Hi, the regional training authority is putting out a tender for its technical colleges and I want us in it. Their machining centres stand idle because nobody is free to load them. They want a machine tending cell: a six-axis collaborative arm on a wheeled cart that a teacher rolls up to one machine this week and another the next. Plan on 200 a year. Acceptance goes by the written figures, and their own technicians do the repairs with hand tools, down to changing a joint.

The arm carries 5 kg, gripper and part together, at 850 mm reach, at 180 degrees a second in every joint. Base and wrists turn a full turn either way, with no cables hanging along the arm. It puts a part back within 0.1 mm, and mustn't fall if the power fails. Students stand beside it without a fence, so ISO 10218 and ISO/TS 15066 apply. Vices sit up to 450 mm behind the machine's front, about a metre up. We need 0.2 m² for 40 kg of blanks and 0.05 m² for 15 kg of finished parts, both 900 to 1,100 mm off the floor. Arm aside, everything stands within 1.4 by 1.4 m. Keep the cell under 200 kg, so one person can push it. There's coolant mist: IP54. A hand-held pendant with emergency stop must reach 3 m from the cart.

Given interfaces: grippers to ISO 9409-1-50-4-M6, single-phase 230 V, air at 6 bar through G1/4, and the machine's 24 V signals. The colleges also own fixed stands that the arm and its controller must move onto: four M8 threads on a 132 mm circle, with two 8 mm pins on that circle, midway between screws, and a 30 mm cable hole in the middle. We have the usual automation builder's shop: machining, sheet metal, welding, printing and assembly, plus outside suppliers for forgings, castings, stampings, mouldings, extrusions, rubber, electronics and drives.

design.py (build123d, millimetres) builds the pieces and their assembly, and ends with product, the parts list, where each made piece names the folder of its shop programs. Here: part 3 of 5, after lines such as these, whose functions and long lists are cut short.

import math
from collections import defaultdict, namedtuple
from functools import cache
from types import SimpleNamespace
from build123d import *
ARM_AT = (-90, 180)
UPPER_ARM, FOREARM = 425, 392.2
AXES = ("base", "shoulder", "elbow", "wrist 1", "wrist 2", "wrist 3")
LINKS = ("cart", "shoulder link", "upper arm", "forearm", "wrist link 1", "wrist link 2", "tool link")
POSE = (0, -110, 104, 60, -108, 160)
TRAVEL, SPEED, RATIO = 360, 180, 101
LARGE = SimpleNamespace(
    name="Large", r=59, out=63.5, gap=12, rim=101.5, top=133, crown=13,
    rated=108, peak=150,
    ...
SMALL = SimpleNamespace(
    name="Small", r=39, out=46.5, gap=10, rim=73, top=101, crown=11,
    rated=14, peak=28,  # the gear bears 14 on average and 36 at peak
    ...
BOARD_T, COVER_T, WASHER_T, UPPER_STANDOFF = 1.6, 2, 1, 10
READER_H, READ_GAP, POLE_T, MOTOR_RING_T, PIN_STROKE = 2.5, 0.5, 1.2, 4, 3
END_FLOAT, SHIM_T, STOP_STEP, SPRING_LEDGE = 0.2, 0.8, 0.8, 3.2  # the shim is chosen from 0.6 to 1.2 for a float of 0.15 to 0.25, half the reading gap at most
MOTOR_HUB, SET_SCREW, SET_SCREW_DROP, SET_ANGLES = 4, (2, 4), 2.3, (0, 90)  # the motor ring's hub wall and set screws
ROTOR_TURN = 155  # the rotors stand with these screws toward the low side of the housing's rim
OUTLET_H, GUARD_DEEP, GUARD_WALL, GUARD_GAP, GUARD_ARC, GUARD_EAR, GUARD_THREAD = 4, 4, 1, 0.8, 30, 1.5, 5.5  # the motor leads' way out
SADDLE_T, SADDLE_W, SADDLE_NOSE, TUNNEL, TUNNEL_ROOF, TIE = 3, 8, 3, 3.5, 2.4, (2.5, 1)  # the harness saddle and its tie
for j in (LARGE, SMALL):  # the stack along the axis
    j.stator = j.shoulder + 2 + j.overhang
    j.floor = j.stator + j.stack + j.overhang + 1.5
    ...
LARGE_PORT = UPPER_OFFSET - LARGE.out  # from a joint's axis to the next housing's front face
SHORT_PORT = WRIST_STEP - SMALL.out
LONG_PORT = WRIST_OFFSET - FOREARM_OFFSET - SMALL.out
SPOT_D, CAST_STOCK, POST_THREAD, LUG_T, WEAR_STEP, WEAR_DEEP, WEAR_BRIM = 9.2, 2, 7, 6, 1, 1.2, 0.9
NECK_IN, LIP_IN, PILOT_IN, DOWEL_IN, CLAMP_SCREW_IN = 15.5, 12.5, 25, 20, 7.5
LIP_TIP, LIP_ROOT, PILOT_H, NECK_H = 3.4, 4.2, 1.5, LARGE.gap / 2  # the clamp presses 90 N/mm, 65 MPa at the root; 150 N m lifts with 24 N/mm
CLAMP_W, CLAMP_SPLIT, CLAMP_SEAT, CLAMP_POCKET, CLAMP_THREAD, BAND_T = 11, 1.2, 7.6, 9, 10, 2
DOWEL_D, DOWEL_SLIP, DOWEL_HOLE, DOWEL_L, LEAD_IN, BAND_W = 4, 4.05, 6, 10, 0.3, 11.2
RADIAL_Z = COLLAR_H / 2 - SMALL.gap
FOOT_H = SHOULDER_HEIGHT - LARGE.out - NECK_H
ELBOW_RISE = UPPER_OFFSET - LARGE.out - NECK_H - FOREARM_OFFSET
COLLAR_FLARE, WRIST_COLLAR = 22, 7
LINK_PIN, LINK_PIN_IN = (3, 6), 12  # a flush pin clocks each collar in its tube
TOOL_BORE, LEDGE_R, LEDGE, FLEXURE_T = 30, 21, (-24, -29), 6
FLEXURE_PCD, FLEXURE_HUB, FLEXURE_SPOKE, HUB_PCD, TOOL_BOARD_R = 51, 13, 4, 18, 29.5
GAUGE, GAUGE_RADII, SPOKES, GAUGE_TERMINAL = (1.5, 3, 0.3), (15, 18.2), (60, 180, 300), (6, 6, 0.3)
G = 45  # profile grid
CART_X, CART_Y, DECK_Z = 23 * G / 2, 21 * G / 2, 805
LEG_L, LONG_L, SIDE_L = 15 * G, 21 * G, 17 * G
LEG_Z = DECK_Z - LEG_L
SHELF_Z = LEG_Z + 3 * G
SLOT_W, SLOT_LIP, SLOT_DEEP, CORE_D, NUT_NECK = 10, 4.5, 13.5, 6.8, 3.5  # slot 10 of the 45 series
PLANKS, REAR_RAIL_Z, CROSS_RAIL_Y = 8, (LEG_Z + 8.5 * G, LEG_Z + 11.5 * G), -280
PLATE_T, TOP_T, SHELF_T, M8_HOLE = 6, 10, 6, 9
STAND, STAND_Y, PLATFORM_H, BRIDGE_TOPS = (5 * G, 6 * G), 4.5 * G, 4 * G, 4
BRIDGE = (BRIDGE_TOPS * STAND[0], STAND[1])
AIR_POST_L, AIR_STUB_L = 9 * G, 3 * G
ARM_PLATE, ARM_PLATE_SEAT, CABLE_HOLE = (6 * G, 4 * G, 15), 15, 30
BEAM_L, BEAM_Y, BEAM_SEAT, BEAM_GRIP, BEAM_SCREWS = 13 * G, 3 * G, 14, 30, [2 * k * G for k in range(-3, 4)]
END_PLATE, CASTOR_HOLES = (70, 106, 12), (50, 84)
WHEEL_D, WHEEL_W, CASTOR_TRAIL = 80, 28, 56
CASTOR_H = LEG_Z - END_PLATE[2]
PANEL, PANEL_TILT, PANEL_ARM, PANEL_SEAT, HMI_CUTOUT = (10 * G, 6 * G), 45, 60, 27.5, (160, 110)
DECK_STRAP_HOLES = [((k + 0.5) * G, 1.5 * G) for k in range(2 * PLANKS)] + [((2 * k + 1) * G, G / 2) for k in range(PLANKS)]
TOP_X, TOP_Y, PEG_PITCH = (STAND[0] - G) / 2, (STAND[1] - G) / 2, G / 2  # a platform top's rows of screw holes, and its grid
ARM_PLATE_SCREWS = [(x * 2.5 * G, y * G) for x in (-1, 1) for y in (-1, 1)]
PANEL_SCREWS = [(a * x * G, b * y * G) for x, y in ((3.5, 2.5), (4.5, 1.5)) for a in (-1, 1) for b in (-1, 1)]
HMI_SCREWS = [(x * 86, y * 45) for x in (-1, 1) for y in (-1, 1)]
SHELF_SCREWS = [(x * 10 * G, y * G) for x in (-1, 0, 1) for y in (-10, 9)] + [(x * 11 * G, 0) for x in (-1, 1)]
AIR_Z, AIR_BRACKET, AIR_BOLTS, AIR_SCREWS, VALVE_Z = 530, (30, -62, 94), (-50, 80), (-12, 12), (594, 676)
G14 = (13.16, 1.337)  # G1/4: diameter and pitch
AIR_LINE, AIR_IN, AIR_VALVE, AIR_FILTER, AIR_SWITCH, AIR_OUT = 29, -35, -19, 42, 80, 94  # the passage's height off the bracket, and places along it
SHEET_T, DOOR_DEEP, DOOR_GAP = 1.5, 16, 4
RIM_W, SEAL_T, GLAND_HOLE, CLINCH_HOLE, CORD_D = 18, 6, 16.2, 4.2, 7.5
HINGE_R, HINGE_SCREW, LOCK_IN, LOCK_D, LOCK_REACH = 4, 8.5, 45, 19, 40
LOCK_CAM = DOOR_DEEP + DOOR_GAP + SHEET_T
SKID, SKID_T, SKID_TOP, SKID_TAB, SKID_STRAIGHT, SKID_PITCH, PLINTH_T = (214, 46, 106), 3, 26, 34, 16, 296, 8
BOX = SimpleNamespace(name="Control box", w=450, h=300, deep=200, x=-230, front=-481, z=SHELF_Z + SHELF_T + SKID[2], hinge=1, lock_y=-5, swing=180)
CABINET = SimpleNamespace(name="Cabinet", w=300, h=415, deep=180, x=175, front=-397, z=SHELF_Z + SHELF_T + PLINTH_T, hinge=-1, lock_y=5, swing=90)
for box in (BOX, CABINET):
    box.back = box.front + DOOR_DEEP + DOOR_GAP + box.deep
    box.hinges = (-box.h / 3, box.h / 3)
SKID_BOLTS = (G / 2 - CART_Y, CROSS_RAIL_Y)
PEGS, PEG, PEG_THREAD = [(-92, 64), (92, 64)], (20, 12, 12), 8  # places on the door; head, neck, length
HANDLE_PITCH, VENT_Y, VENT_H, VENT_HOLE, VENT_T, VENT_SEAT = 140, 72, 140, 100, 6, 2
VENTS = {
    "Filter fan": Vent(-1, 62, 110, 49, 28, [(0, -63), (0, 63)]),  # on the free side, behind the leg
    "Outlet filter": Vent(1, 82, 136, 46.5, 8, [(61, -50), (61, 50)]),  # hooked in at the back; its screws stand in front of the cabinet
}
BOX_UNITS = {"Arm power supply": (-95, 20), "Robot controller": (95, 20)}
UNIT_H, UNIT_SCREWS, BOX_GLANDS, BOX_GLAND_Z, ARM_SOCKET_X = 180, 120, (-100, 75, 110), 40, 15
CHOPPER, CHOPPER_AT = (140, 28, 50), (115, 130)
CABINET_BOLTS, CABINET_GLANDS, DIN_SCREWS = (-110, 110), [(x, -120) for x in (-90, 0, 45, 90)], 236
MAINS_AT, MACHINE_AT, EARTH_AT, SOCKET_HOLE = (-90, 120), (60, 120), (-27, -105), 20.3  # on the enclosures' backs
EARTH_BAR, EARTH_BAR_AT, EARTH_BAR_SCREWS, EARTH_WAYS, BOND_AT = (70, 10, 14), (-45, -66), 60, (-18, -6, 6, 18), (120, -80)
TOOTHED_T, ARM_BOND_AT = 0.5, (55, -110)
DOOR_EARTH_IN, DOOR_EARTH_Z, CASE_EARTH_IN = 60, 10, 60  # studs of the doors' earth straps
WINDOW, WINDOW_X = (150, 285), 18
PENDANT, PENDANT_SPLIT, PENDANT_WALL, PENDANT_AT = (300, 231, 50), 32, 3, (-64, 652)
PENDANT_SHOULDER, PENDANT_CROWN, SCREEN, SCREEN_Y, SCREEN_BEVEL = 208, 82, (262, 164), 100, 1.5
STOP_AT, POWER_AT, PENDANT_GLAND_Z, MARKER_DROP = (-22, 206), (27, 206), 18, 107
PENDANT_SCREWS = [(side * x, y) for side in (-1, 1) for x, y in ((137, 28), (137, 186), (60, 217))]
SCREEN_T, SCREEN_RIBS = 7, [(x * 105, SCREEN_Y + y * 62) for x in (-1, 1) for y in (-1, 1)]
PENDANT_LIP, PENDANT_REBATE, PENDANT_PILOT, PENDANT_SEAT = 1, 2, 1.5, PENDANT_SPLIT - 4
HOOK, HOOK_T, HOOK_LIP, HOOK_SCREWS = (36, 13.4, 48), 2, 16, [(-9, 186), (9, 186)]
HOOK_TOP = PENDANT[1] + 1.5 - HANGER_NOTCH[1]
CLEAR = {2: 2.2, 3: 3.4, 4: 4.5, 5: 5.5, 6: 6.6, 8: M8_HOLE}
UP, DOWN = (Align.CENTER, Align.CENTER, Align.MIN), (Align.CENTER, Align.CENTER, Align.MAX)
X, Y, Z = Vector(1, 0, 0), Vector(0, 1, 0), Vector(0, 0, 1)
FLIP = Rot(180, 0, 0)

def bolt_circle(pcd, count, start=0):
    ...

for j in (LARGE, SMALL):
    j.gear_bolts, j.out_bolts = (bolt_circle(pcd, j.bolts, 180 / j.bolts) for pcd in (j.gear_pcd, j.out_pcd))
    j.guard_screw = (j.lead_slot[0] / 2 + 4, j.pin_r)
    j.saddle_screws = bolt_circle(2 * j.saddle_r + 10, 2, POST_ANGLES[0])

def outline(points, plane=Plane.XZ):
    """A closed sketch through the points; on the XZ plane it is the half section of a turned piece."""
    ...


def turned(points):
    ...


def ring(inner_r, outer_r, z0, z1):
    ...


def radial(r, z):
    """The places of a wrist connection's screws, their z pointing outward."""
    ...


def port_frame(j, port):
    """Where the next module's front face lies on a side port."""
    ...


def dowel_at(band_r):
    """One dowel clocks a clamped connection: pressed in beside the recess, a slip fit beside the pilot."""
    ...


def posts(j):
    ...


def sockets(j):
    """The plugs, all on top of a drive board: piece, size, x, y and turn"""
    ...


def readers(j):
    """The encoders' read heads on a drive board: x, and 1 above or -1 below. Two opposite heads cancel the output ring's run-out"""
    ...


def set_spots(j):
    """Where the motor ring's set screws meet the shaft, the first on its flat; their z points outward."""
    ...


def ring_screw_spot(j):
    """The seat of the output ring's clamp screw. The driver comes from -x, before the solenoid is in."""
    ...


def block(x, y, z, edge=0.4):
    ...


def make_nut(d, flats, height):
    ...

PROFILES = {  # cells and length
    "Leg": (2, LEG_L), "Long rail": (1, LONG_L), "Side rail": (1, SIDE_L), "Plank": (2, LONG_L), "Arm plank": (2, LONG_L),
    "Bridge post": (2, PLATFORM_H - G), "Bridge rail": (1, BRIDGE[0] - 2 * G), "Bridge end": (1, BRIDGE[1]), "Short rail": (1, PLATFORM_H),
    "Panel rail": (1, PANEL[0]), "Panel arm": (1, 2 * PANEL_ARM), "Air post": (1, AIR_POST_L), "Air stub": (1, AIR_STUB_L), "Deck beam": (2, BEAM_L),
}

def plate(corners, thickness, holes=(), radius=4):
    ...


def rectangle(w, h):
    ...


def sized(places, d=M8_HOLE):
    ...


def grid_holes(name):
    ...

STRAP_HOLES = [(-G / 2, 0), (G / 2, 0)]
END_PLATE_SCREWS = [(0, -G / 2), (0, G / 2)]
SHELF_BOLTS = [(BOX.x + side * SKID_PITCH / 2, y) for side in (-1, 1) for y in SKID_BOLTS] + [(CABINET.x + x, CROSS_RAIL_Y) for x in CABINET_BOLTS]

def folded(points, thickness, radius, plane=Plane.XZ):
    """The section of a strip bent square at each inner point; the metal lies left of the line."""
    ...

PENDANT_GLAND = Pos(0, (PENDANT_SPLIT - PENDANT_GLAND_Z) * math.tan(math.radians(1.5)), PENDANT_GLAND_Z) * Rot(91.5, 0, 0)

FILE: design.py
def make_pendant_hook():
    """Its long leg lies on the pendant's back, its bridge on the hanger."""
    wide, across, long = HOOK
    with BuildPart() as hook:
        extrude(folded([(long, 0), (0, 0), (0, across), (HOOK_LIP, across)][::-1], HOOK_T, 1), wide / 2, both=True)
        with Locations(*[(HOOK_TOP - y, x) for x, y in HOOK_SCREWS]):
            Cylinder(1.7, HOOK_T, align=UP, mode=Mode.SUBTRACT)
    return hook.part


# ================================================================ cart: bought units
def make_castor_plate():
    """The castor's frame has its origin on the floor under the swivel; the wheel trails toward -y."""
    with BuildPart() as top:
        with Locations((0, 0, CASTOR_H - 8)):
            add(plate(rectangle(66, 102), 8, sized(rectangle(*CASTOR_HOLES), CLEAR[6])))
        add(turned([(0, 92), (22, 92), (22, 98), (14, 98), (14, CASTOR_H - 8), (0, CASTOR_H - 8)]))
    return top.part


def make_castor_fork():
    axle = (-CASTOR_TRAIL, WHEEL_D / 2)
    with BuildPart() as fork:
        with BuildSketch(Plane.YZ) as side:
            Polygon((-68, 26), (-46, 26), (-12, 38), (22, 38), (33, 62), (33, 100), (-30, 100), (-68, 52), align=None)
            fillet(side.vertices(), 9)
        extrude(amount=19.5, both=True)
        with Locations((0, -54, 93)):  # brake housing
            Box(36, 52, 20)
        add(turned([(0, 84), (27, 84), (33, 90), (33, CASTOR_H - 8.1), (0, CASTOR_H - 8.1)]))
        with Locations(Pos(0, *axle) * Rot(0, 90, 0)):
            Cylinder(WHEEL_D / 2 + 3, WHEEL_W + 1, mode=Mode.SUBTRACT)
            Cylinder(6, 45)
        add(turned([(0, 91.9), (22.05, 91.9), (22.05, 98.1), (14.05, 98.1), (14.05, CASTOR_H), (0, CASTOR_H)]), mode=Mode.SUBTRACT)
    return fork.part


def make_castor_wheel():
    r, w = WHEEL_D / 2, WHEEL_W / 2
    side = [(6.05, w + 0.4), (13, w + 0.4), (15, w - 4), (r - 11, w - 4), (r - 9, w), (r, w)]
    with BuildPart() as wheel:
        revolve(outline(side + [(u, -v) for u, v in side[::-1]]), Axis.Z)
        fillet(wheel.edges().filter_by(GeomType.CIRCLE).group_by(SortBy.RADIUS)[-1], 4)
    return wheel.part


def make_castor_pad():
    return turned([(0, 12), (20, 12), (22, 14), (22, 22), (8, 26), (8, 38), (0, 38)])


def make_castor_lever():
    with BuildPart() as lever:
        with BuildSketch(Plane.XY.offset(86)):
            with Locations((-18, -72)):
                Rectangle(76, 10, align=(Align.MAX, Align.CENTER))
        extrude(amount=5)
    return lever.part


def make_bumper():
    with BuildPart() as bumper:
        revolve(outline([(0, 0), (34, 0), (34, 5), (45, 5), (45, 26), (0, 26)]), Axis.Z)
        fillet(bumper.edges().group_by(Axis.Z)[-1], 8)
        add(turned([(0, 0), (4.5, 0), (4.5, 3), (9, 3), (9, 26), (0, 26)]), mode=Mode.SUBTRACT)
    return bumper.part


def make_touch_panel():
    with BuildPart() as hmi:
        add(block(184, 132, 8, 2))
        Box(HMI_CUTOUT[0] - 3, HMI_CUTOUT[1] - 3, 34, align=DOWN)
        with Locations((0, 0, 7)):
            Box(152, 92, 1, align=UP, mode=Mode.SUBTRACT)
        with Locations(*HMI_SCREWS):
            Cylinder(2, 5.5, align=UP, mode=Mode.SUBTRACT)
    return hmi.part


def make_touch_panel_glass():
    return block(152, 92, 1, 0.2)


def make_air_unit():
    """Shut-off valve, filter regulator and pressure switch on one wall spacer; x runs with the air, y up, z off the bracket."""
    with BuildPart() as unit:
        add(block(10, 44, 48, 2))
        with Locations(Pos(28, 0, AIR_LINE) * Rot(0, 90, 0)):
            Cylinder(13, 110)
        for x, size in ((AIR_VALVE, (32, 30, 34)), (AIR_FILTER, (40, 46, 40)), (AIR_SWITCH, (28, 52, 36))):
            with Locations((x, 0, AIR_LINE - size[2] / 2)):
                add(block(*size, 4))
        with Locations(Pos(AIR_VALVE, 0, AIR_LINE) * Rot(-90, 0, 0)):
            add(turned([(0, -36), (12, -36), (15, -32), (15, 0), (0, 0)]))
            add(turned([(0, -9.05), (6.05, -9.05), (6.05, -6.95), (5.03, -6.95), (5.03, 15), (0, 15)]), mode=Mode.SUBTRACT)
        with Locations(Pos(AIR_IN, 0, AIR_LINE) * Rot(0, 90, 0)):
            Cylinder(G14[0] / 2, 10, align=UP, mode=Mode.SUBTRACT)
            Cylinder(3, AIR_OUT - AIR_IN, align=UP, mode=Mode.SUBTRACT)
        with Locations(Pos(AIR_FILTER, 0, AIR_LINE) * Rot(-90, 0, 0)):
            add(turned([(0, -122), (4, -122), (5, -108), (15, -106), (19.5, -98), (19.5, 36), (14, 42), (14, 48), (17, 49), (16, 88), (14, 90), (0, 90)]))
        with Locations(Pos(AIR_SWITCH, 0, AIR_LINE) * Rot(-90, 0, 0)):
            add(turned([(0, -66), (7, -66), (9, -60), (9, 40), (0, 40)]))
        with Locations((AIR_FILTER, 0, AIR_LINE + 20)):  # gauge
            add(turned([(0, 0), (14, 0), (14, 8), (12, 8), (12, 7), (0, 7)]))
        with Locations(*[(0, y) for y in AIR_SCREWS]):
            Cylinder(2.5, 12, align=UP, mode=Mode.SUBTRACT)
    return unit.part

def make_air_knob():
    with BuildPart() as knob:
        revolve(outline([(0, -24), (6, -24), (6, -22), (5, -22), (5, 0), (13, 0), (13, 7.5), (20, 7.5), (20, 13), (17, 15), (16, 32), (0, 32)]), Axis.Z)
        with Locations(Pos(0, 0, -15) * Rot(0, 90, 0)):  # a quarter turn shuts the air off
            Cylinder(3, 12, mode=Mode.SUBTRACT)
        with Locations((0, 0, 9)):
            add(block(42, 10, 33, 3))
    return knob.part


def make_air_inlet():
    with BuildPart() as nipple:
        add(make_nut(6, 17, 6))
        add(ring(3, G14[0] / 2, -8, 16))
    return nipple.part


def valve_ports(side):
    """The mouths of a valve's push-in ports, the lower first: two working ports at +x, the supply's way in and on at -x."""
    return [Pos(27 * side, y, 46) * Rot(0, 90 * side, 0) for y in (16, -16)]


def make_air_plug():
    return turned([(0, -13), (2.6, -13), (3, -12), (3, 1), (4, 1), (4, 3), (0, 3)])


def make_solenoid_valve():
    with BuildPart() as valve:
        add(block(44, 76, 62, 4))
        with Locations((0, -4, 62)):
            add(block(36, 60, 38, 6))
        with Locations(*valve_ports(1), *valve_ports(-1)):
            add(ring(3, 7, -5, 0))
            Cylinder(3, 14, align=DOWN, mode=Mode.SUBTRACT)
        add(turned([(0, 0), (4.5, 0), (4.5, PLATE_T), (7.5, PLATE_T), (7.5, 100), (0, 100)]), mode=Mode.SUBTRACT)
    return valve.part


def hinge_leaf(way):
    """Half a hinge about z; its leaf lies on the wall at x = -HINGE_R."""
    with BuildPart() as leaf:
        with Locations((0, 0, -10 * way)):
            Cylinder(HINGE_R - 0.3, 19.9)
            with Locations((1 - HINGE_R, 7.5 * way)):
                Box(2, 13, 19.9)
            with Locations(Pos(0, HINGE_SCREW * way) * Rot(0, 90, 0)):
                Cylinder(1.6, 12, mode=Mode.SUBTRACT)
        play = 0 if way > 0 else 0.05
        add(turned([(0, -1), (1.5 + play, -1), (1.5 + play, 15 - play), (2.3 + play, 15 - play), (2.3 + play, 17 + play), (0, 17 + play)]), mode=Mode.ADD if way > 0 else Mode.SUBTRACT)
    return leaf.part


def make_hinge_pin_leaf():
    return hinge_leaf(1)


def make_hinge_door_leaf():
    return hinge_leaf(-1)


def make_lock_barrel():
    return turned([(5.05, -4), (13, -4), (15, -2), (15, 0), (LOCK_D / 2, 0), (LOCK_D / 2, LOCK_CAM - 0.1), (5.05, LOCK_CAM - 0.1)])


def make_lock_cam():
    with BuildPart() as cam:
        with BuildSketch(Plane.XY.offset(LOCK_CAM)):
            with Locations((LOCK_REACH / 2 - 4, 0)):
                SlotOverall(LOCK_REACH + 8, 16)
        extrude(amount=4)
        for side in (-1, 1):  # ramps that draw the door onto its seal
            ramp = outline([(0.8 * side, LOCK_CAM), (8.3 * side, LOCK_CAM), (8.3 * side, LOCK_CAM + 3.8)], Plane.YZ.offset(LOCK_IN - RIM_W - 6))
            extrude(ramp, LOCK_REACH, dir=X, mode=Mode.SUBTRACT)
        with Locations((0, 0, -4)):
            Cylinder(5, LOCK_CAM + 4, align=UP)
            Box(2, 7, 10, mode=Mode.SUBTRACT)
    return cam.part


def make_door_seal(box):
    """Drawn free; the door's edge squeezes it by a third."""
    with BuildPart() as seal:
        with BuildSketch():
            RectangleRounded(box.w - 0.2, box.h - 0.2, 2)
            RectangleRounded(box.w - 16, box.h - 16, 2, mode=Mode.SUBTRACT)
        extrude(amount=SEAL_T)
    return seal.part


def make_box_handle():
    with BuildPart() as handle:
        with BuildSketch(Plane.XZ) as bow:
            Polygon((-84, 0), (-54, 0), (-48, 26), (48, 26), (54, 0), (84, 0), (62, 43), (-62, 43), align=None)
            fillet([v for v in bow.vertices() if v.Y > 1], 10)
            with Locations((0, 15)), GridLocations(19, 1, 4, 1):  # finger grips
                Circle(14, mode=Mode.SUBTRACT)
        extrude(amount=12, both=True)
        with GridLocations(HANDLE_PITCH, 1, 2, 1):
            Cylinder(3, 13, align=UP, mode=Mode.SUBTRACT)
    return handle.part


def make_filter_cover(vent):
    """A louvred filter, its x toward the door; the inlet has its fan behind it."""
    with BuildPart() as cover:
        add(block(vent.w, VENT_H, VENT_T, 2))
        Cylinder(vent.r, vent.deep, align=DOWN)
        with Locations((0, 0, VENT_T)), GridLocations(1, 12, 1, 10):
            Box(vent.w - 32, 5, 4, mode=Mode.SUBTRACT)
        with Locations(*vent.screws):
            add(turned([(0, 0), (1.7, 0), (1.7, VENT_SEAT), (3.2, VENT_SEAT), (3.2, VENT_T), (0, VENT_T)]), mode=Mode.SUBTRACT)
        if vent is VENTS["Outlet filter"]:
            with Locations((-VENT_HOLE / 2 - 2, 0, -SHEET_T)):  # hook behind the wall
                Box(8, 12, 3, align=(Align.MIN, Align.CENTER, Align.MAX))
    return cover.part


def make_cable_gland():
    """M16 x 1.5, tightened on its cord; z = 0 is the wall's outside."""
    with BuildPart() as gland:
        revolve(outline([(5.3, -7), (8, -7), (8, 0), (9.4, 0), (9.4, 1), (8, 1), (8, 16), (9.4, 16), (8.6, 20), (6, 23), (CORD_D / 2, 23), (CORD_D / 2, 12), (5.3, 10)]), Axis.Z)
        for z, height in ((1, 4.5), (9, 7)):
            with Locations((0, 0, z)):
                add(make_nut(14, 19, height))
    return gland.part


def make_deck_bush():
    """It lines the way through arm plate and plank, and lets the arm cable's 24 mm plug pass"""
    r, plate_t = CABLE_HOLE / 2, ARM_PLATE[2]
    return turned([(r - 2, 3), (r + 3, 3), (r + 3, 0), (r + 0.05, 0), (r + 0.05, 2 - plate_t), (r - 0.5, -plate_t), (r - 0.5, -plate_t - G - 3), (r - 2, -plate_t - G - 3)])


def panel_socket(poles, pin_r):
    with BuildPart() as inlet:
        revolve(outline([(0, -16), (10, -16), (10, 0), (14, 0), (14, 3), (12, 3), (12, 20), (9.5, 20), (9.5, 5), (0, 5)]), Axis.Z)
        with PolarLocations(5.5, poles):
            Cylinder(pin_r, 16, align=UP)
    return inlet.part


def make_mains_inlet():
    return panel_socket(3, 1.2)


def make_machine_socket():
    return panel_socket(16, 0.5)


def ring_terminal(d):
    with BuildPart() as terminal:
        with BuildSketch():
            Circle(0.8 * d + 1)
            Rectangle(4, d + 6, align=(Align.CENTER, Align.MIN))
            Circle(d / 2 + 0.15, mode=Mode.SUBTRACT)
        extrude(amount=1)
        with Locations(Pos(0, d + 4, 2.3) * Rot(-90, 0, 0)):
            Cylinder(2.2, 8, align=UP)
    return terminal.part


def make_ring_terminal():
    return ring_terminal(4)


def make_frame_terminal():
    return ring_terminal(8)


def make_box_unit(w, h, deep):
    with BuildPart() as unit:
        add(block(w, h, deep, 2))
        with Locations((0, 15 - h / 2, deep)), GridLocations(20, 1, int(w / 20) - 1, 1):  # terminal blocks
            Box(14, 22, 10, align=UP)
        with GridLocations(1, UNIT_SCREWS, 1, 2):
            Cylinder(2, 10, align=UP, mode=Mode.SUBTRACT)
    return unit.part


def make_brake_chopper():
    with BuildPart() as unit:
        add(block(*CHOPPER, 1))
        with Locations((0, 0, CHOPPER[2])), GridLocations(8, 1, 15, 1):  # cooling fins
            Box(5, CHOPPER[1], 20, align=DOWN, mode=Mode.SUBTRACT)
        with GridLocations(UNIT_SCREWS, 1, 2, 1):
            Cylinder(2, 10, align=UP, mode=Mode.SUBTRACT)
    return unit.part


def make_earth_bar():
    """One screw terminal for each protective conductor."""
    with BuildPart() as rail:
        add(block(*EARTH_BAR))
        with Locations(*[(x, 0, EARTH_BAR[2]) for x in EARTH_WAYS]):
            Cylinder(3, 3, align=UP)
        with GridLocations(EARTH_BAR_SCREWS, 1, 2, 1):
            Cylinder(2, 10, align=UP, mode=Mode.SUBTRACT)
    return rail.part


def make_din_rail():
    """EN 60715, 35 x 7.5."""
    half = [(13.5, 0), (13.5, 6.5), (17.5, 6.5), (17.5, 7.5), (12.5, 7.5), (12.5, 1)]
    with BuildPart() as rail:
        extrude(outline(half + [(-y, z) for y, z in half[::-1]], Plane.YZ), DIN_SCREWS / 2 + 8, both=True)
        with GridLocations(DIN_SCREWS, 1, 2, 1):
            Cylinder(1.7, 4, mode=Mode.SUBTRACT)
    return rail.part


def make_rail_device(width, deep):
    half = [(18, 0), (18, 3), (16.9, 6), (16.9, 6.5), (17.5, 6.5), (17.5, 7.5)]
    with BuildPart() as device:
        with Locations((0, 0, 3)):
            add(block(width, 90, deep - 16, 2))
            add(block(width, 45, deep, 1))
        extrude(outline(half + [(-y, z) for y, z in half[::-1]], Plane.YZ), width, both=True, mode=Mode.SUBTRACT)
        with Locations(*[(0, side * y) for side in (-1, 1) for y in (17, 19.5)]):  # slits beside the sprung catches
            Box(width, 1, 20, align=UP, mode=Mode.SUBTRACT)
    return device.part


def make_cable_marker():
    return ring(CORD_D / 2, 5.5, -14, 14)


def make_pendant_screen():
    with BuildPart() as screen:
        Box(*SCREEN, PENDANT_WALL - SCREEN_BEVEL, align=UP)
        Box(SCREEN[0] + 4, SCREEN[1] + 11, SCREEN_T, align=DOWN)
        Box(180, 100, 16, align=DOWN)
    return screen.part


def make_stop_body():
    return turned([(0, -34), (10.5, -34), (10.5, -14), (11, -14), (11, 0), (20, 0), (20, 2), (14, 9), (7.05, 9), (7.05, 0), (8.55, 0), (8.55, -8), (0, -8)])


def make_stop_button():
    with BuildPart() as button:
        revolve(outline([(0, -4), (8.5, -4), (8.5, 0), (7, 0), (7, 14), (15, 14), (15, 25), (0, 25)]), Axis.Z)
        fillet(button.edges().group_by(Axis.Z)[-1], 5)
    return button.part


def make_power_button():
    return turned([(0, -24), (8, -24), (8, 0), (9.5, 0), (8.5, 2), (6, 2), (6, 1.5), (0, 1.5)])


# ================================================================ where each copy stands, on which link, and when it goes in
AT, BODIES, STEPS = defaultdict(list), defaultdict(list, cart=[]), [[]]
JOINS, JOINTS, STOPS, COUPLES, DRIVES, CABLES, BARS = [], [], [], [], [], [], []


def point(frame, *p):
    return (frame * Pos(*p)).position


def way(frame, direction):
    return point(frame, direction) - frame.position


def frame_at(origin, x_dir, z_dir):
    return Plane(origin, x_dir, z_dir).location


def place(piece, frame, body="cart"):
    AT[piece].append(frame)
    BODIES[body].append(f"{piece}-{len(AT[piece])}")
    return BODIES[body][-1]


def put(copies, source=Z, travel=150, then=()):
    """The next step of assembly: the copies come from that way, and before it by the further moves."""
    route = {"path": [source * travel, *then]} if then else {"from": source, "travel": travel}
    STEPS[-1].append({"put": [copies] if isinstance(copies, str) else copies, **(route if STEPS[-1] else {})})
    return copies


def fit(piece, frame, body="cart", source=Z, travel=150):
    """Places a copy and puts it in along an axis of its own."""
    return put(place(piece, frame, body), way(frame, source), travel)


def screw_in(piece, frames, body="cart", travel=50, then=()):
    return put([place(piece, f, body) for f in frames], way(frames[0], Z), travel, then)


def start_group():
    STEPS.append([])


def end_group(name):
    """What went in since start_group is built aside."""
    STEPS[0].append({"group": name, "steps": STEPS.pop()})
    return "@" + name


def joint(name, kind, on, moves, frame, **more):
    JOINTS.append({"name": name, "type": kind, "on": on, "moves": moves, "at": frame.position, "axis": way(frame, Z), **more})


def cable(d, finish, *stations):
    CABLES.append({"d": d, "finish": finish, "through": [[body, point(frame, p), way(frame, d)] for body, frame, p, d in stations]})


# ---------------------------------------------------------------- cart
def bar(piece, centre, along, wide, source=Z, travel=100):
    """A profile; its sprung slot nuts are slid to their places before it is fitted, and stay there."""
    frame = frame_at(centre, wide, along)
    name = place(piece, frame)
    nuts = {"put": [], "from": along, "travel": PROFILES[piece][1] + 30}
    STEPS[0].append({"group": name + " with nuts", "steps": [{"put": [name]}, nuts]})
    BARS.append((frame, *PROFILES[piece], nuts["put"]))
    put(f"@{name} with nuts", source, travel)


def slot_screws(points, normal, grip=PLATE_T, screw="Frame screw", travel=30, then=()):
    """M8 screws at points on the profiles' faces, each into a slot nut."""
    for p in points:
        for frame, cells, length, nuts in BARS:
            inside = point(frame.inverse(), p - normal * SLOT_LIP)
            if abs(inside.X) < cells * G / 2 and abs(inside.Y) < G / 2 and abs(inside.Z) < length / 2:
                nuts.append(place("Slot nut", frame_at(p - normal * SLOT_LIP, way(frame, Z), normal)))
                break
    screw_in(screw, [Plane(p + normal * grip, z_dir=normal).location for p in points], travel=travel, then=then)


def bolt_plate(piece, origin, u, v, normal, holes=None, travel=30, then=()):
    """A flat plate on the frame, its x along u and its y along v."""
    origin, up = Vector(origin), u.cross(v)
    put(place(piece, frame_at(origin + normal * PLATE_T * (up.dot(normal) < 0), u, up)), normal, travel, then)
    slot_screws([origin + u * x + v * y for x, y in holes or grid_holes(piece)], normal, travel=travel, then=then)


def bolt_strap(centre, along, normal):
    bolt_plate("Strap", centre, along, normal.cross(along), normal, STRAP_HOLES)


def bolt_bracket(corner, u, v, *then):
    put(place("Corner bracket", frame_at(corner, u, v)), (u + v).normalized(), 30, then)
    for along, normal in ((u, v), (v, u)):
        slot_screws([Vector(corner) + along * G / 2], normal, travel=45, then=then)


def castor(k, x, y):
    floor, fork, wheel = Pos(x, y), f"castor fork {k}", f"castor wheel {k}"
    end, axle = floor * Pos(0, 0, LEG_Z) * FLIP, floor * Pos(0, -CASTOR_TRAIL, WHEEL_D / 2) * Rot(0, 90, 0)
    fit("Leg end plate", end)
    screw_in("End plate screw", [end * Pos(u, v, END_PLATE[2]) for u, v in END_PLATE_SCREWS])
    unit = put([place("Castor plate", floor), *[place(p, floor, fork) for p in ("Castor fork", "Castor pad", "Castor lever")], place("Castor wheel", axle, wheel)], -Z)
    screw_in("Castor screw", [floor * Pos(u, v, CASTOR_H - 8) * FLIP for u, v in rectangle(*CASTOR_HOLES)], travel=130)
    joint(f"swivel {k}", "hinge", "cart", fork, floor * Pos(0, 0, 100), holds_by=unit[:2])
    joint(f"wheel {k}", "hinge", fork, wheel, axle, holds_by=[unit[1], unit[4]])


def build_frame():
    x, y, low, high = CART_X - G / 2, CART_Y - G, SHELF_Z - G / 2, DECK_Z - G / 2
    bar("Leg", (-x, -y, LEG_Z + LEG_L / 2), Z, Y)
    for side in (-1, 1):
        if side > 0:
            for rail_y, z in ((G / 2 - CART_Y, low), (G / 2 - CART_Y, high), (CROSS_RAIL_Y, low), *[(CART_Y - G / 2, z) for z in REAR_RAIL_Z]):
                bar("Long rail", (0, rail_y, z), X, Y, X)
            for z in (low, high):
                bar("Plank", (0, y, z), X, Y, X)
            fit("Shelf", Pos(0, 0, SHELF_Z), source=X, travel=2 * CART_X)
            bar("Leg", (x, -y, LEG_Z + LEG_L / 2), Z, Y, X)
        for z in (low, high):
            bar("Side rail", (side * x, 0, z), Y, X, X * side)
        bar("Leg", (side * x, y, LEG_Z + LEG_L / 2), Z, Y, X * side)
    bar("Air post", (x, 2.5 * G - CART_Y, DECK_Z - G - AIR_POST_L / 2), Z, X, X)
    stub = DECK_Z - G - AIR_POST_L
    bar("Air stub", (x, 2 * G - CART_Y + AIR_STUB_L / 2, stub - G / 2), Y, X, X)
    bolt_bracket((x, 3 * G - CART_Y, stub), Y, Z, (Y + Z) * 30, X * 100)
    for z in (stub + G, stub + 8 * G):
        bolt_strap((CART_X - G, 2 * G - CART_Y, z), Y, -X)
    for k, (sx, sy) in enumerate(rectangle(2, 2), 1):
        corner = Vector(sx * CART_X, sy * CART_Y, DECK_Z)
        bolt_plate("Leg gusset", corner, Y * -sy, -Z, X * sx)
        bolt_plate("Corner gusset", corner, X * -sx, -Z, Y * sy, grid_holes("Corner gusset")[:4 if sy > 0 else 5])
        bolt_plate("Corner gusset", (sx * CART_X, sy * y, SHELF_Z - G), Y * -sy, Z, X * sx)
        bolt_plate("Angle plate", (sx * CART_X, sy * CART_Y, SHELF_Z - G), X * -sx, Z, Y * sy)
        castor(k, sx * x, sy * y)
    for side in (-1, 1):
        bolt_strap((side * (CART_X - G), CART_Y, REAR_RAIL_Z[0]), X, Y)
        bolt_bracket((side * (CART_X - G), CART_Y - G, REAR_RAIL_Z[1]), X * -side, -Y)
        bolt_bracket((side * (CART_X - G), CROSS_RAIL_Y + G / 2, low), X * -side, Y, (Y - X * side) * 30, Z * -60, X * side * 200)
        dock = Vector(side * x, CART_Y, DECK_Z - 2.5 * G)
        fit("Bumper", frame_at(dock + Y * PLATE_T, X, Y))
        slot_screws([dock], Y, PLATE_T + 3, "Long frame screw", 60)
    for u, v in SHELF_SCREWS:
        washer_screws([Vector(u, v, SHELF_Z)], Z, Y * v / 4 if v else X * u / 4)


def washer_screws(points, normal, *then):
    screw_in("Wide washer", [Plane(p + normal * SHELF_T, z_dir=normal).location for p in points], travel=20, then=then)
    slot_screws(points, normal, SHELF_T + 2, "Long frame screw", then=then)


def build_deck():
    front = CART_Y - 2 * G * (PLANKS + 1)
    for k in range(PLANKS):
        y = front + (2 * k + 1) * G
        bar("Arm plank" if y + G / 2 == ARM_AT[1] else "Plank", (0, y, DECK_Z - G / 2), X, Y)
    for side in (-1, 1):
        bolt_plate("Deck strap", (side * CART_X, front, DECK_Z - G), Y, X * -side, -Z, DECK_STRAP_HOLES, 120, [X * side * 150])
    for x in sorted({ARM_AT[0] + u for u, _ in ARM_PLATE_SCREWS}):
        put(place("Deck beam", frame_at((x, BEAM_Y, DECK_Z - 2 * G), -Z, Y)), -Z, 20, [Y * -100, Z * -100, X * -700])
        slot_screws([Vector(x, BEAM_Y + y, DECK_Z - G) for y in BEAM_SCREWS], -Z, BEAM_GRIP, "Beam screw", 120)
    fit("Arm plate", Pos(*ARM_AT, DECK_Z))
    slot_screws([Vector(ARM_AT[0] + u, ARM_AT[1] + v, DECK_Z) for u, v in ARM_PLATE_SCREWS], Z)


def build_platforms():
    top, right, left, rear = DECK_Z + PLATFORM_H, CART_X, CART_X - BRIDGE[0], BRIDGE[1] - CART_Y
    post_z, rail_z = DECK_Z + (PLATFORM_H - G) / 2, top - G / 2
    for x, side in ((left, -1), (right, 1)):
        bar("Bridge post", (x - side * G / 2, G - CART_Y, post_z), Z, Y)
        bar("Bridge post", (x - side * G, rear - G / 2, post_z), Z, X)
    bolt_strap((right - G, 1.5 * G - CART_Y, DECK_Z), Z, -X)
    for x, y in ((left, G / 2 - CART_Y), (left, rear - G / 2), (right - 2 * G, rear - G / 2)):
        bolt_bracket((x, y, DECK_Z), -X, Z)
    for x, side in ((left, -1), (right, 1)):
        bar("Bridge end", (x - side * G / 2, rear - BRIDGE[1] / 2, rail_z), Y, X)
        bolt_plate("Corner gusset", (x, -CART_Y, top), Y, -Z, X * side)
        bolt_plate("Angle plate", (x, rear, top), -Y, -Z, X * side)
    for y in (G / 2 - CART_Y, rear - G / 2):
        bar("Bridge rail", ((left + right) / 2, y, rail_z), X, Y)
    for x, side in ((left, -1), (right, 1)):
        bolt_bracket((x - side * G, G - CART_Y, rail_z), X * -side, Y, (Y - X * side) * 30, Z * 100)
    middle = right - STAND[0] / 2
    for side in (-1, 1):
        x = middle + side * (STAND[0] - G) / 2
        for end in (-1, 1):
            bar("Short rail", (x, STAND_Y + end * (STAND[1] - G) / 2, DECK_Z + PLATFORM_H / 2), Z, X)
            bolt_bracket((x, STAND_Y + end * STAND[1] / 2, DECK_Z), Y * end, Z)
        bar("Short rail", (x, STAND_Y, rail_z), Y, X)
        for end in (-1, 1):
            bolt_strap((x + side * G / 2, STAND_Y + end * (STAND[1] / 2 - G), rail_z), Y, X * side)
    in_rails, in_ends = rectangle(2 * PEG_PITCH, 2 * TOP_Y), rectangle(2 * TOP_X, 2 * PEG_PITCH)
    outer = {0: [p for p in in_ends if p[0] < 0], BRIDGE_TOPS - 1: [p for p in in_ends if p[0] > 0]}
    tops = [(Pos(left + (k + 0.5) * STAND[0], rear - BRIDGE[1] / 2, top), in_rails + outer.get(k, [])) for k in range(BRIDGE_TOPS)]
    for centre, screws in [*tops, (Pos(middle, STAND_Y, top), in_ends)]:
        fit("Platform top", centre)
        slot_screws([point(centre, u, v) for u, v in screws], Z, TOP_T, "Top screw")


PANEL_ROOT = Vector(CART_X - BRIDGE[0] / 2, -CART_Y, DECK_Z + PLATFORM_H - G / 2)
PANEL_FRAME = Pos(PANEL_ROOT - Y * PANEL_ARM) * Rot(PANEL_TILT, 0, 0) * Pos(0, -PANEL_SEAT, G)


def build_panel():
    slope, normal, x = way(PANEL_FRAME, Y), way(PANEL_FRAME, Z), (PANEL[0] - G) / 2
    for side in (-1, 1):
        bar("Panel arm", PANEL_ROOT + X * side * x, -Y, -Z, -Y)
        bolt_bracket(PANEL_ROOT + X * side * PANEL[0] / 2, X * side, -Y)
        bar("Short rail", point(PANEL_FRAME, side * x, 0, -G / 2), slope, X, normal)
        bolt_strap(point(PANEL_FRAME, side * (x - G / 2), PANEL_SEAT + G / 2, -G), normal, X * -side)
    for end in (-1, 1):
        bar("Panel rail", point(PANEL_FRAME, 0, end * (PANEL[1] - G) / 2, -G / 2), X, slope, normal)
    start_group()
    fit("Panel plate", PANEL_FRAME)
    JOINS.append([*put([place("Touch panel", PANEL_FRAME * Pos(0, 0, SHELF_T)), place("Touch panel glass", PANEL_FRAME * Pos(0, 0, SHELF_T + 7))], normal), "glue"])
    screw_in("Unit screw", [PANEL_FRAME * Pos(u, v) * FLIP for u, v in HMI_SCREWS])
    put(end_group("operator panel"), normal)
    washer_screws([point(PANEL_FRAME, u, v) for u, v in PANEL_SCREWS], normal)


AIR_FRAME = frame_at((CART_X + PLATE_T, 1.5 * G - CART_Y, AIR_Z), Y, X)
FRAME_EARTH = frame_at((CART_X - G, 2.5 * G - CART_Y, AIR_Z - G), Z, -X)
VALVE_FRAMES = [frame_at((CART_X - G / 2, 3 * G - CART_Y, z), X, Y) for z in VALVE_Z]


def build_air():
    fit("Contact washer", FRAME_EARTH, travel=20)
    fit("Frame terminal", FRAME_EARTH * Pos(0, 0, 2), travel=20)
    slot_screws([FRAME_EARTH.position], -X, 3, "Frame earth screw")
    start_group()
    fit("Air bracket", AIR_FRAME * Pos(0, 0, -PLATE_T))
    spindle = AIR_FRAME * Pos(AIR_VALVE, 15, AIR_LINE) * Rot(-90, 0, 0)
    body, knob, _ = put([place("Air unit", AIR_FRAME), place("Air knob", spindle, "air knob"), place("Air inlet", AIR_FRAME * Pos(AIR_IN, 0, AIR_LINE) * Rot(0, -90, 0))], X)
    joint("air shut-off", "hinge", "cart", "air knob", spindle, holds_by=[body, knob])  # its quarter-turn stops are inside the valve
    screw_in("Air unit screw", [AIR_FRAME * Pos(0, y, -PLATE_T) * FLIP for y in AIR_SCREWS])
    put(end_group("air preparation"), X)
    slot_screws([point(AIR_FRAME, 0, y, -PLATE_T) for y in AIR_BOLTS], X, travel=90)
    for frame in VALVE_FRAMES:
        valve = fit("Solenoid valve", frame, travel=60)
        slot_screws([frame.position], Y, travel=130)
        for port in valve_ports(1) + valve_ports(-1)[1:] * (frame is VALVE_FRAMES[-1]):  # no gripper or nozzle is fitted, and the supply ends at the last valve
            JOINS.append([put(place("Air plug", frame * port), way(frame * port, Z), 25, [Y * 120, X * 250]), valve, "press"])  # held by the port's collet


def case_frame(box):
    return frame_at((box.x, box.back, box.z + box.h / 2), X, -Y)


def door_frame(box):
    return frame_at((box.x, box.front, box.z + box.h / 2), -X, Y)


def earth_stud(wall, body="cart"):
    """A screw with one lug, on a toothed washer that bites into a bare spot; z runs through the wall from the screw's head."""
    fit("Unit screw", wall * FLIP, body, travel=20)
    for piece, z in (("Toothed washer", 0), ("Ring terminal", TOOTHED_T), ("Earth nut", TOOTHED_T + 1)):
        fit(piece, wall * Pos(0, 0, SHEET_T + z), body, travel=20)


def strap_studs(box):
    """The two ends of a door's earth strap, in the roofs of case and door."""
    x = box.hinge * (box.w / 2 - DOOR_EARTH_IN)
    return (case_frame(box) * frame_at((x, box.h / 2, box.deep - CASE_EARTH_IN), X, -Y), door_frame(box) * frame_at((-x, box.h / 2, DOOR_EARTH_Z), Z * -box.hinge, -Y))


def sheet_bolts(frames, grip):
    """M3 screws through a piece and a wall, with lock nuts behind."""
    screw_in("Sheet screw", frames, travel=20)
    screw_in("Sheet nut", [frame * Pos(0, 0, -grip) * FLIP for frame in frames], travel=40)


def fit_glands(frames, wall=SHEET_T, body="cart", then=()):
    screw_in("Cable gland", frames, body)
    screw_in("Gland nut", [frame * Pos(0, 0, -wall) * FLIP for frame in frames], body, 25, then)


def door_pivots(box):
    return [Pos(box.x + box.hinge * (box.w / 2 + HINGE_R), box.front + DOOR_DEEP + DOOR_GAP / 2, box.z + box.h / 2 + y) * Rot(0, 90 - 90 * box.hinge, 0) for y in box.hinges]


def leaf_screw(pivot, side):
    """Side is 1 on the case and -1 on the door."""
    return pivot * Pos(2 - HINGE_R, HINGE_SCREW * side, -10 * side) * Rot(0, 90, 0)


def clinch_nuts(box, side, sheet, body="cart"):
    frames = [leaf_screw(pivot, side) * Pos(0, 0, -2 - SHEET_T) * FLIP for pivot in door_pivots(box)]
    JOINS.extend([nut, sheet, "press"] for nut in screw_in("Clinch nut", frames, body, 20))


def weld_case(box):
    case = fit(box.name + " case", case_frame(box))
    clinch_nuts(box, 1, case)
    JOINS.append([fit(box.name + " rim", case_frame(box) * Pos(0, 0, box.deep - SHEET_T)), case, "weld"])  # TIG, all round the outside
    earth_stud(case_frame(box) * Pos(EARTH_AT))
    earth_stud(strap_studs(box)[0])


def hang_door(box):
    case, body, cam = case_frame(box), box.name.lower() + " door", box.name.lower() + " lock"
    door = door_frame(box)
    lock = door * Pos(box.hinge * (box.w / 2 - LOCK_IN), box.lock_y) * Rot(0, 0, 90 - 90 * box.hinge)
    JOINS.append([fit(box.name + " seal", case * Pos(0, 0, box.deep)), box.name + " rim-1", "glue"])
    start_group()
    leaf = fit(box.name + " door", door, body)
    clinch_nuts(box, -1, leaf, body)
    barrel = fit("Lock barrel", lock, body, -Z)
    fit("Lock nut", lock * Pos(0, 0, SHEET_T), body)
    tongue = fit("Lock cam", lock, cam)
    earth_stud(strap_studs(box)[1], body)
    if box is BOX:
        screw_in("Door peg", [door * Pos(u, v) * FLIP for u, v in PEGS], body)
        screw_in("Peg screw", [door * Pos(u, v, SHEET_T) for u, v in PEGS], body)
    else:
        JOINS.append([fit("Cabinet window", door * Pos(WINDOW_X, 0, SHEET_T), body), leaf, "glue"])  # elastic foam tape
    group = end_group(body)
    STEPS[-1].append({"put": [group], "path": [X * (RIM_W + LOCK_REACH - LOCK_IN + 1) * box.hinge, Y * -150]})  # a fitter hangs the door open and unlocked
    pivots = door_pivots(box)
    for pivot in pivots:
        put([place("Hinge pin leaf", pivot), place("Hinge door leaf", pivot, body)], X * box.hinge, 30)
        for side, owner in ((1, "cart"), (-1, body)):
            fit("Plate screw", leaf_screw(pivot, side), owner, travel=20)
    joint(cam, "hinge", body, cam, lock, holds_by=[barrel, tongue])  # its quarter-turn stops are inside the barrel
    joint(body, "hinge", "cart", body, pivots[0], range=[0, box.swing], after={cam: 90})


RAIL_DEVICES = {"Circuit breaker": (-90, 36, 70), "Cell power supply": (-45, 50, 100), "Logic controller": (25, 80, 70), "Safety relay": (90, 36, 100)}  # place, width, depth
FRAME_BOND = case_frame(CABINET) * Pos(*BOND_AT, SHEET_T) * Rot(0, 180, 0)  # the frame's own stud, on the cabinet's back
ARM_BOND = case_frame(BOX) * Pos(ARM_BOND_AT) * Rot(0, 0, 90)  # the stud of the arm cable's protective conductor
LUG_END = (0, 16, SHEET_T + TOOTHED_T + 2.3)


def build_cabinet():
    case = case_frame(CABINET)
    fit("Cabinet plinth", Pos(CABINET.x, CROSS_RAIL_Y, SHELF_Z + SHELF_T), source=-Y, travel=300)
    start_group()
    rail = fit("DIN rail", case * Pos(0, 0, SHEET_T))
    for piece, (x, _, _) in RAIL_DEVICES.items():
        JOINS.append([fit(piece, case * Pos(x, 0, SHEET_T), travel=60), rail, "snap"])
    devices = end_group("device rail")
    start_group()
    weld_case(CABINET)
    earth_stud(FRAME_BOND)
    fit("Earth bar", case * Pos(*EARTH_BAR_AT, SHEET_T), travel=250)
    screw_in("Unit screw", [case * Pos(EARTH_BAR_AT) * Pos(at) * FLIP for at in bolt_circle(EARTH_BAR_SCREWS, 2)])
    put(devices, -Y, 250)
    sheet_bolts([case * Pos(side * DIN_SCREWS / 2, 0) * FLIP for side in (-1, 1)], SHEET_T + 1)
    fit_glands([case * Pos(u, v) * FLIP for u, v in CABINET_GLANDS])
    for piece, at in (("Mains inlet", MAINS_AT), ("Machine socket", MACHINE_AT)):
        fit(piece, case * Pos(at) * FLIP)
        fit("Inlet nut", case * Pos(*at, SHEET_T), travel=250)
    put(end_group("cabinet"), -Y, 350)
    slot_screws([Vector(x, y, SHELF_Z) for x, y in SHELF_BOLTS[4:]], Z, SHELF_T + PLINTH_T + SHEET_T, "Cabinet screw", 45, then=[Y * -250])
    hang_door(CABINET)


def build_control_box():
    case, beside = case_frame(BOX), [X * 45, Y * -300]
    for side in (-1, 1):
        fit("Box skid", Pos(BOX.x + side * SKID_PITCH / 2, sum(SKID_BOLTS) / 2, SHELF_Z + SHELF_T) * Rot(0, 0, 90), source=-X, travel=300)
    slot_screws([Vector(x, y, SHELF_Z) for x, y in SHELF_BOLTS[:4]], Z, SHELF_T + SKID_T, "Long frame screw", then=beside)
    start_group()
    weld_case(BOX)
    roof = case * Pos(0, BOX.h / 2, BOX.deep / 2) * Rot(-90, 0, 0)
    fit("Box handle", roof)
    screw_in("Handle screw", [roof * Pos(side * HANDLE_PITCH / 2, 0, -SHEET_T) * FLIP for side in (-1, 1)])
    earth_stud(ARM_BOND)
    for piece, vent in VENTS.items():
        wall, out = case * frame_at((vent.side * BOX.w / 2, VENT_Y, vent.z), Z, X * vent.side), X * vent.side
        JOINS.extend([nut, "Control box case-1", "press"] for nut in screw_in("Clinch nut", [wall * Pos(u, v, -SHEET_T) * FLIP for u, v in vent.screws], travel=25, then=[Z * -20, Y * -250]))
        put(place(piece, wall), -Y, VENT_HOLE / 2 - vent.r - 0.5, [out * 150])
        screw_in("Plate screw", [wall * Pos(u, v, VENT_SEAT) for u, v in vent.screws], travel=20)
    fit_glands([case * Pos(x, -BOX.h / 2, BOX_GLAND_Z) * Rot(90, 0, 0) for x in BOX_GLANDS], then=[Y * -250])
    socket = case * Pos(ARM_SOCKET_X, -BOX.h / 2, BOX_GLAND_Z) * Rot(-90, 0, 0)
    fit("Base connector", socket, source=-Z)
    screw_in("Inlet nut", [socket * Pos(0, 0, SHEET_T)], travel=25, then=[Y * -250])
    put(place("Brake chopper", case * Pos(*CHOPPER_AT, SHEET_T)), -Y, 5, [Z * -60, Y * -250])
    screw_in("Unit screw", [case * Pos(CHOPPER_AT) * Pos(at) * FLIP for at in bolt_circle(UNIT_SCREWS, 2)])
    for piece, (x, y) in BOX_UNITS.items():
        fit(piece, case * Pos(x, y, SHEET_T), travel=250)
        screw_in("Unit screw", [case * Pos(x, y + side * UNIT_SCREWS / 2) * FLIP for side in (-1, 1)])
    put(end_group("control box"), -Y, 300)
    screw_in("Frame screw", [Pos(x, y, BOX.z + SHEET_T) for x, y in SHELF_BOLTS[:4]], travel=35, then=[Y * -300])
    screw_in("Skid nut", [Pos(x, y, BOX.z - SKID_T) * FLIP for x, y in SHELF_BOLTS[:4]], travel=25, then=beside)
    hang_door(BOX)


PENDANT_FRAME = frame_at((CART_X + HOOK[1] - HOOK_T - 1, *PENDANT_AT), Y, X)


def build_pendant():
    frame, face, body = PENDANT_FRAME, PENDANT_FRAME * Pos(0, 0, PENDANT[2]), "pendant"
    bolt_plate("Pendant hanger", (CART_X, PENDANT_AT[0], DECK_Z - G / 2), Y, Z, X, STRAP_HOLES)
    start_group()
    front = fit("Pendant front", frame, body)
    JOINS.append([fit("Pendant screen", face * Pos(0, SCREEN_Y, -PENDANT_WALL), body, -Z), front, "glue"])
    stop = put([place("Stop body", face * Pos(STOP_AT), body), place("Stop button", face * Pos(STOP_AT), "stop button")], X)
    fit("Stop nut", face * Pos(*STOP_AT, -PENDANT_WALL) * FLIP, body)
    fit("Power button", face * Pos(POWER_AT), body)
    fit("Power button nut", face * Pos(*POWER_AT, -PENDANT_WALL) * FLIP, body)
    start_group()
    fit("Pendant back", frame, body)
    fit_glands([frame * PENDANT_GLAND], PENDANT_WALL, body)
    fit("Pendant gasket", frame * Pos(0, 0, PENDANT_SPLIT - PENDANT_REBATE), body)
    put(end_group("pendant back"), -X)
    screw_in("Shell screw", [frame * Pos(u, v, PENDANT_SEAT) * FLIP for u, v in PENDANT_SCREWS], body)
    fit("Pendant hook", frame * frame_at((0, HOOK_TOP, 0), -Y, -Z), body)
    screw_in("Shell screw", [frame * Pos(u, v, -HOOK_T) * FLIP for u, v in HOOK_SCREWS], body)
    put(end_group(body), Z, 30)
    STEPS[-1].append({"put": [place("Cable marker", frame * Pos(0, -MARKER_DROP, PENDANT_GLAND_Z) * Rot(90, 0, 0))], "in_place": "threaded"})
    joint(body, "slide", "cart", body, Pos(point(frame, 0, PENDANT[1], -HOOK_T)), range=[0, 30], loose=True)
    joint("emergency stop", "slide", body, "stop button", face * Pos(STOP_AT) * FLIP, range=[0, 4], holds_by=stop)
    STOPS.extend({"joint": "emergency stop", "at": at, "between": stop} for at in (0, 4))


# ---------------------------------------------------------------- arm
def about(angle):
    return Rot(0, 0, angle)

def arm_frames():
    """Each joint's housing frame and output frame. The first two housings turn on their outputs; the others carry theirs."""
    outputs = [Pos(*ARM_AT, DECK_Z + ARM_PLATE[2] + FOOT_H + NECK_H)]
    cases = [outputs[0] * about(90 + POSE[0])]
    outputs.append(cases[0] * port_frame(LARGE, LARGE_PORT))
    cases.append(outputs[1] * about(270 + POSE[1]))
    cases.append(cases[1] * Pos(UPPER_ARM, 0) * about(180))
    outputs.append(cases[2] * about(POSE[2] - 180))
    cases.append(outputs[2] * Pos(FOREARM, 0, SMALL.out - NECK_H - ELBOW_RISE) * Rot(0, 180, 0))
    for angle, port in ((90 + POSE[3], LONG_PORT), (POSE[4], SHORT_PORT)):
        outputs.append(cases[-1] * about(angle))
        cases.append(outputs[-1] * port_frame(SMALL, port).inverse())
    return cases, outputs + [cases[-1] * about(POSE[5])]


CASES, OUTPUTS = arm_frames()
MODULES = [SimpleNamespace(axis=AXES[k], size=size, housing=piece, port=port, case=CASES[k], output=OUTPUTS[k], fixed=LINKS[k + (k < 2)], driven=LINKS[k + (k >= 2)],
                           wire=LARGE.wire if k < 2 else SMALL.wire)
           for k, (size, piece, port) in enumerate(3 * [(LARGE, "Large housing", LARGE_PORT)] + [(SMALL, "Small housing", SHORT_PORT), (SMALL, "Long wrist housing", LONG_PORT), (SMALL, "Small housing", SHORT_PORT)])]


def press_dowel(face, band_r, holder, body):
    JOINS.append([fit("Joint dowel", face * Pos(*dowel_at(band_r), -DOWEL_L / 2), body, travel=50), holder, "press"])


def hold_harness(m, seat):
    """The link wires are drawn through the tube with 3 mm of slack and held at both its ends, so that no twist reaches a crimp.
    The tie is closed once the arm is joined; until then the wires pull out through the grip to reach the foot's connector and the tool board."""
    j, weight = m.size, "heavy" if m.wire == LARGE.wire else "light"
    top = m.case * Pos(0, 0, j.cover + COVER_T)
    JOINS.append([fit(f"{j.name} {weight} wire grip", m.output, m.driven, -Z), seat, "press"])
    saddle = fit(j.name + " harness saddle", top, m.fixed)
    screw_in("Plate screw", [top * Pos(x, y, SADDLE_T) for x, y in j.saddle_screws], m.fixed)
    m.tie = place(f"{weight.title()} harness tie", top * Pos(0, -j.saddle_r - TUNNEL / 2, j.saddle), m.fixed)
    JOINS.append([m.tie, saddle, "tie"])


def build_joint(k):
    """One joint module, built aside: motor, gear, output flange, brake, encoders and board."""
    m = MODULES[k]
    j, rotor, pin, star = m.size, m.axis + " rotor", m.axis + " brake pin", m.axis + " brake star"
    front, back = way(m.case, -Z), way(m.case, Z)
    own = lambda piece, z=0, body=m.fixed, frame=m.case: place(f"{j.name} {piece}", frame * Pos(0, 0, z) * about(ROTOR_TURN * (body == rotor)), body)
    driven = lambda piece, z=0: own(piece, z, m.driven, m.output)
    bearing = lambda z: [own("bearing outer ring", z), own("bearing inner ring", z, rotor)]
    bolts = lambda frame, places, z: [frame * Pos(x, y, z) * FLIP for x, y in places]

    start_group()
    shaft = put(own("motor shaft", body=rotor))
    magnets = put(own("rotor", body=rotor), back)
    rings = [put(bearing(j.floor), back), put(bearing(j.shoulder - j.bearing[2]), front)]
    spindle = end_group(rotor)
    start_group()
    flange = put(driven("output flange"))
    JOINS.append([put(own("nose seal", 0.5 - j.spline[0] - j.nose_seal[2], m.driven, m.output * FLIP), back), flange, "press"])  # its lip faces the gear's grease
    tube = put(driven("cable tube"), back)  # bonded in a centring jig
    output = end_group(m.axis + " output")
    start_group()
    board = put(own("drive board", j.board))
    parts = [(piece, Pos(x, y, j.board + BOARD_T) * about(turn)) for piece, _, x, y, turn in sockets(j).values()]
    parts += [("Encoder reader", Pos(x, 0, j.board + BOARD_T) if side > 0 else Pos(x, 0, j.board) * FLIP) for x, side in readers(j)]
    JOINS.extend([fit(piece, m.case * spot, m.fixed, travel=20), board, "solder"] for piece, spot in parts)
    electronics = end_group(m.axis + " board")
    start_group()
    lid = put(own("cover plate", j.cover))
    JOINS.append([put([own("tube bearing outer ring", j.tube_seat), driven("tube bearing inner ring", j.tube_seat)], front)[0], lid, "press"])
    cover = end_group(m.axis + " cover")

    start_group()
    case, brake = put(place(m.housing, m.case, m.fixed)), m.case * Pos(-j.pin_r, 0)
    JOINS.append([put(own("brake guide", j.rear, frame=brake), back), case, "press"])  # the press tool keys into its window
    stator = put([own("stator"), own("end winding", j.stator + j.stack), own("end winding", -j.stator, frame=m.case * FLIP), own("lead outlet")], front)[0]  # plug first
    put(own("preload spring", j.floor + j.bearing[2] + SHIM_T), front)
    put(own("bearing shim", j.floor + j.bearing[2]), front)
    put(spindle, front)
    plate = put(own("bearing plate"), front)
    JOINS.append([put(own("plate seal", j.plate_hub[1]), front), plate, "press"])
    gear = put([own("wave generator", body=rotor), own("flexspline"), driven("circular spline"), driven("roller inner ring"), own("roller outer ring")], front)
    screw_in(j.name + " gear screw", bolts(m.case, j.gear_bolts, j.race[0]), m.fixed, 80)
    put(own("nose circlip", j.cam_hub[0], rotor), front)
    JOINS.append([put(own("output seal", j.front + WEAR_DEEP), front), case, "press"])
    JOINS.append([put(own("wear ring"), front), case, "press"])
    put(output, front)
    screw_in(j.name + " flange screw", bolts(m.output, j.out_bolts, j.head_z), m.driven)
    put(own("lead guard", j.rear), back)
    screw_in("Plate screw", [m.case * Pos(*j.guard_screw, j.rear + GUARD_EAR)], m.fixed)
    put(own("brake circlip", j.brake, rotor), back)
    clutch = [put(own(piece, j.brake + z, body), back) for piece, z, body in (
        ("friction washer", 0, rotor), ("brake star", WASHER_T, star), ("friction washer", WASHER_T + j.star[2], rotor), ("brake spring", 2 * WASHER_T + j.star[2], rotor))]
    put(own("support washer", j.brake + 2 * WASHER_T + j.star[2] + j.clutch.fitted, rotor), back)
    put(own("brake circlip", j.retainer, rotor), back)
    put(own("motor encoder ring", body=rotor), back)
    screw_in(j.name + " standoff", [m.case * Pos(x, y, j.rear) for x, y in posts(j)], m.fixed)
    for spot in set_spots(j):
        screw_in("Ring set screw", [m.case * about(ROTOR_TURN) * spot * Pos(0, 0, SET_SCREW[1])], rotor, 70)
    put(electronics, back)
    screw_in("Upper standoff", [m.case * Pos(x, y, j.board + BOARD_T) for x, y in posts(j)], m.fixed)
    JOINS.append([put(own("output encoder ring", body=m.driven), back), tube, "clamp"])
    screw_in("Ring clamp screw", [m.case * ring_screw_spot(j)], m.driven, 70)
    solenoid = put([own("brake solenoid", frame=brake), own("brake pin", 0, pin, brake)], back)
    put(cover, back)
    screw_in("Plate screw", [m.case * Pos(x, y, j.cover + COVER_T) for x, y in posts(j)[:2]], m.fixed)
    screw_in("Plate screw", [brake * Pos(0, 0, j.cover + COVER_T)], m.fixed)
    hold_harness(m, tube if j is LARGE else flange)
    if j is LARGE:
        press_dowel(PORTS[k] * Pos(0, 0, -NECK_H), j.r, case, m.fixed)
    JOINS.extend([[stator, case, "glue"], [magnets, shaft, "glue"], [tube, flange, "glue"], *[[pair[1], shaft, "press"] for pair in rings]])

    joint(m.axis, "hinge", LINKS[k], LINKS[k + 1], m.case * Pos(0, 0, sum(j.race) / 2), range=[-TRAVEL - POSE[k], TRAVEL - POSE[k]])
    joint(rotor, "hinge", m.fixed, rotor, m.case * Pos(0, 0, j.stator))
    joint(star, "hinge", rotor, star, m.case * Pos(0, 0, j.brake + WASHER_T + j.star[2] / 2), holds_by=[clutch[2], clutch[1]])
    joint(pin, "slide", m.fixed, pin, brake * Pos(0, 0, j.board) * FLIP, range=[0, PIN_STROKE], holds_by=solenoid)  # held up by current only
    STOPS.extend({"joint": pin, "at": at, "between": solenoid} for at in (0, PIN_STROKE))
    COUPLES.append({"follows": rotor, "drive": m.axis, "ratio": -RATIO if k < 2 else RATIO, "between": [gear[0], gear[1 if k < 2 else 2]], "unit": True})
    DRIVES.append({"joint": m.axis, "by": [stator, magnets], "rated": j.rated, "peak": j.peak, "speed": SPEED, "brake": True})
    return end_group(m.axis + " joint")


def clamp_on(group, face, band_r, holder, body):
    """A clamped connection: the group comes down onto pilot and dowel, and two halves close on both lips."""
    size = "Large" if band_r == LARGE.r else "Forearm"
    put(group, way(face, Z), 60)
    halves = [face, face * about(180)]
    for half in halves:
        JOINS.append([fit(size + " clamp", half, body, Y, 80), holder, "clamp"])
    for half in halves:
        screw_in("Clamp screw", [half * Pos(band_r - CLAMP_SCREW_IN, CLAMP_SEAT) * Rot(-90, 0, 0)], body)
    STEPS[-1].append({"put": [place(size + " band", face, body)], "in_place": "threaded"})  # parked on the link before joining, then stretched over


def screw_on(group, mouth, source, body):
    """A wrist connection: the spigot goes into the collar and takes eight screws under the band."""
    put(group, way(mouth, source), 60)
    for spot in radial(SMALL.r - BAND_T, RADIAL_Z):
        screw_in("Wrist screw", [mouth * spot], body, 20)
    STEPS[-1].append({"put": [place("Small band", mouth, body)], "in_place": "threaded"})  # parked on the link before joining, then stretched over


def build_link(name, tube, start, collars, pins, body):
    """The pins go in while the epoxy is wet, and set the two joints' axes parallel."""
    start_group()
    pipe = fit(tube, start * Pos(0, 0, COLLAR_FLARE), body)
    ends = [fit(piece, frame, body, -Z) for piece, frame in collars]
    JOINS.extend([end, pipe, "glue"] for end in ends)
    for spot in pins:
        JOINS.append([fit("Link pin", start * Pos(0, 0, COLLAR_FLARE) * spot * Pos(0, 0, -LINK_PIN[1]), body, travel=20), pipe, "press"])
    return end_group(name), ends


GAUGE_SPOTS = [about(angle) * Pos(r, 0, LEDGE[1]) * face for angle in SPOKES for r in GAUGE_RADII
               for face in (Location(), Pos(0, FLEXURE_SPOKE / 2, -FLEXURE_T / 2) * Rot(-90, 0, 0))]
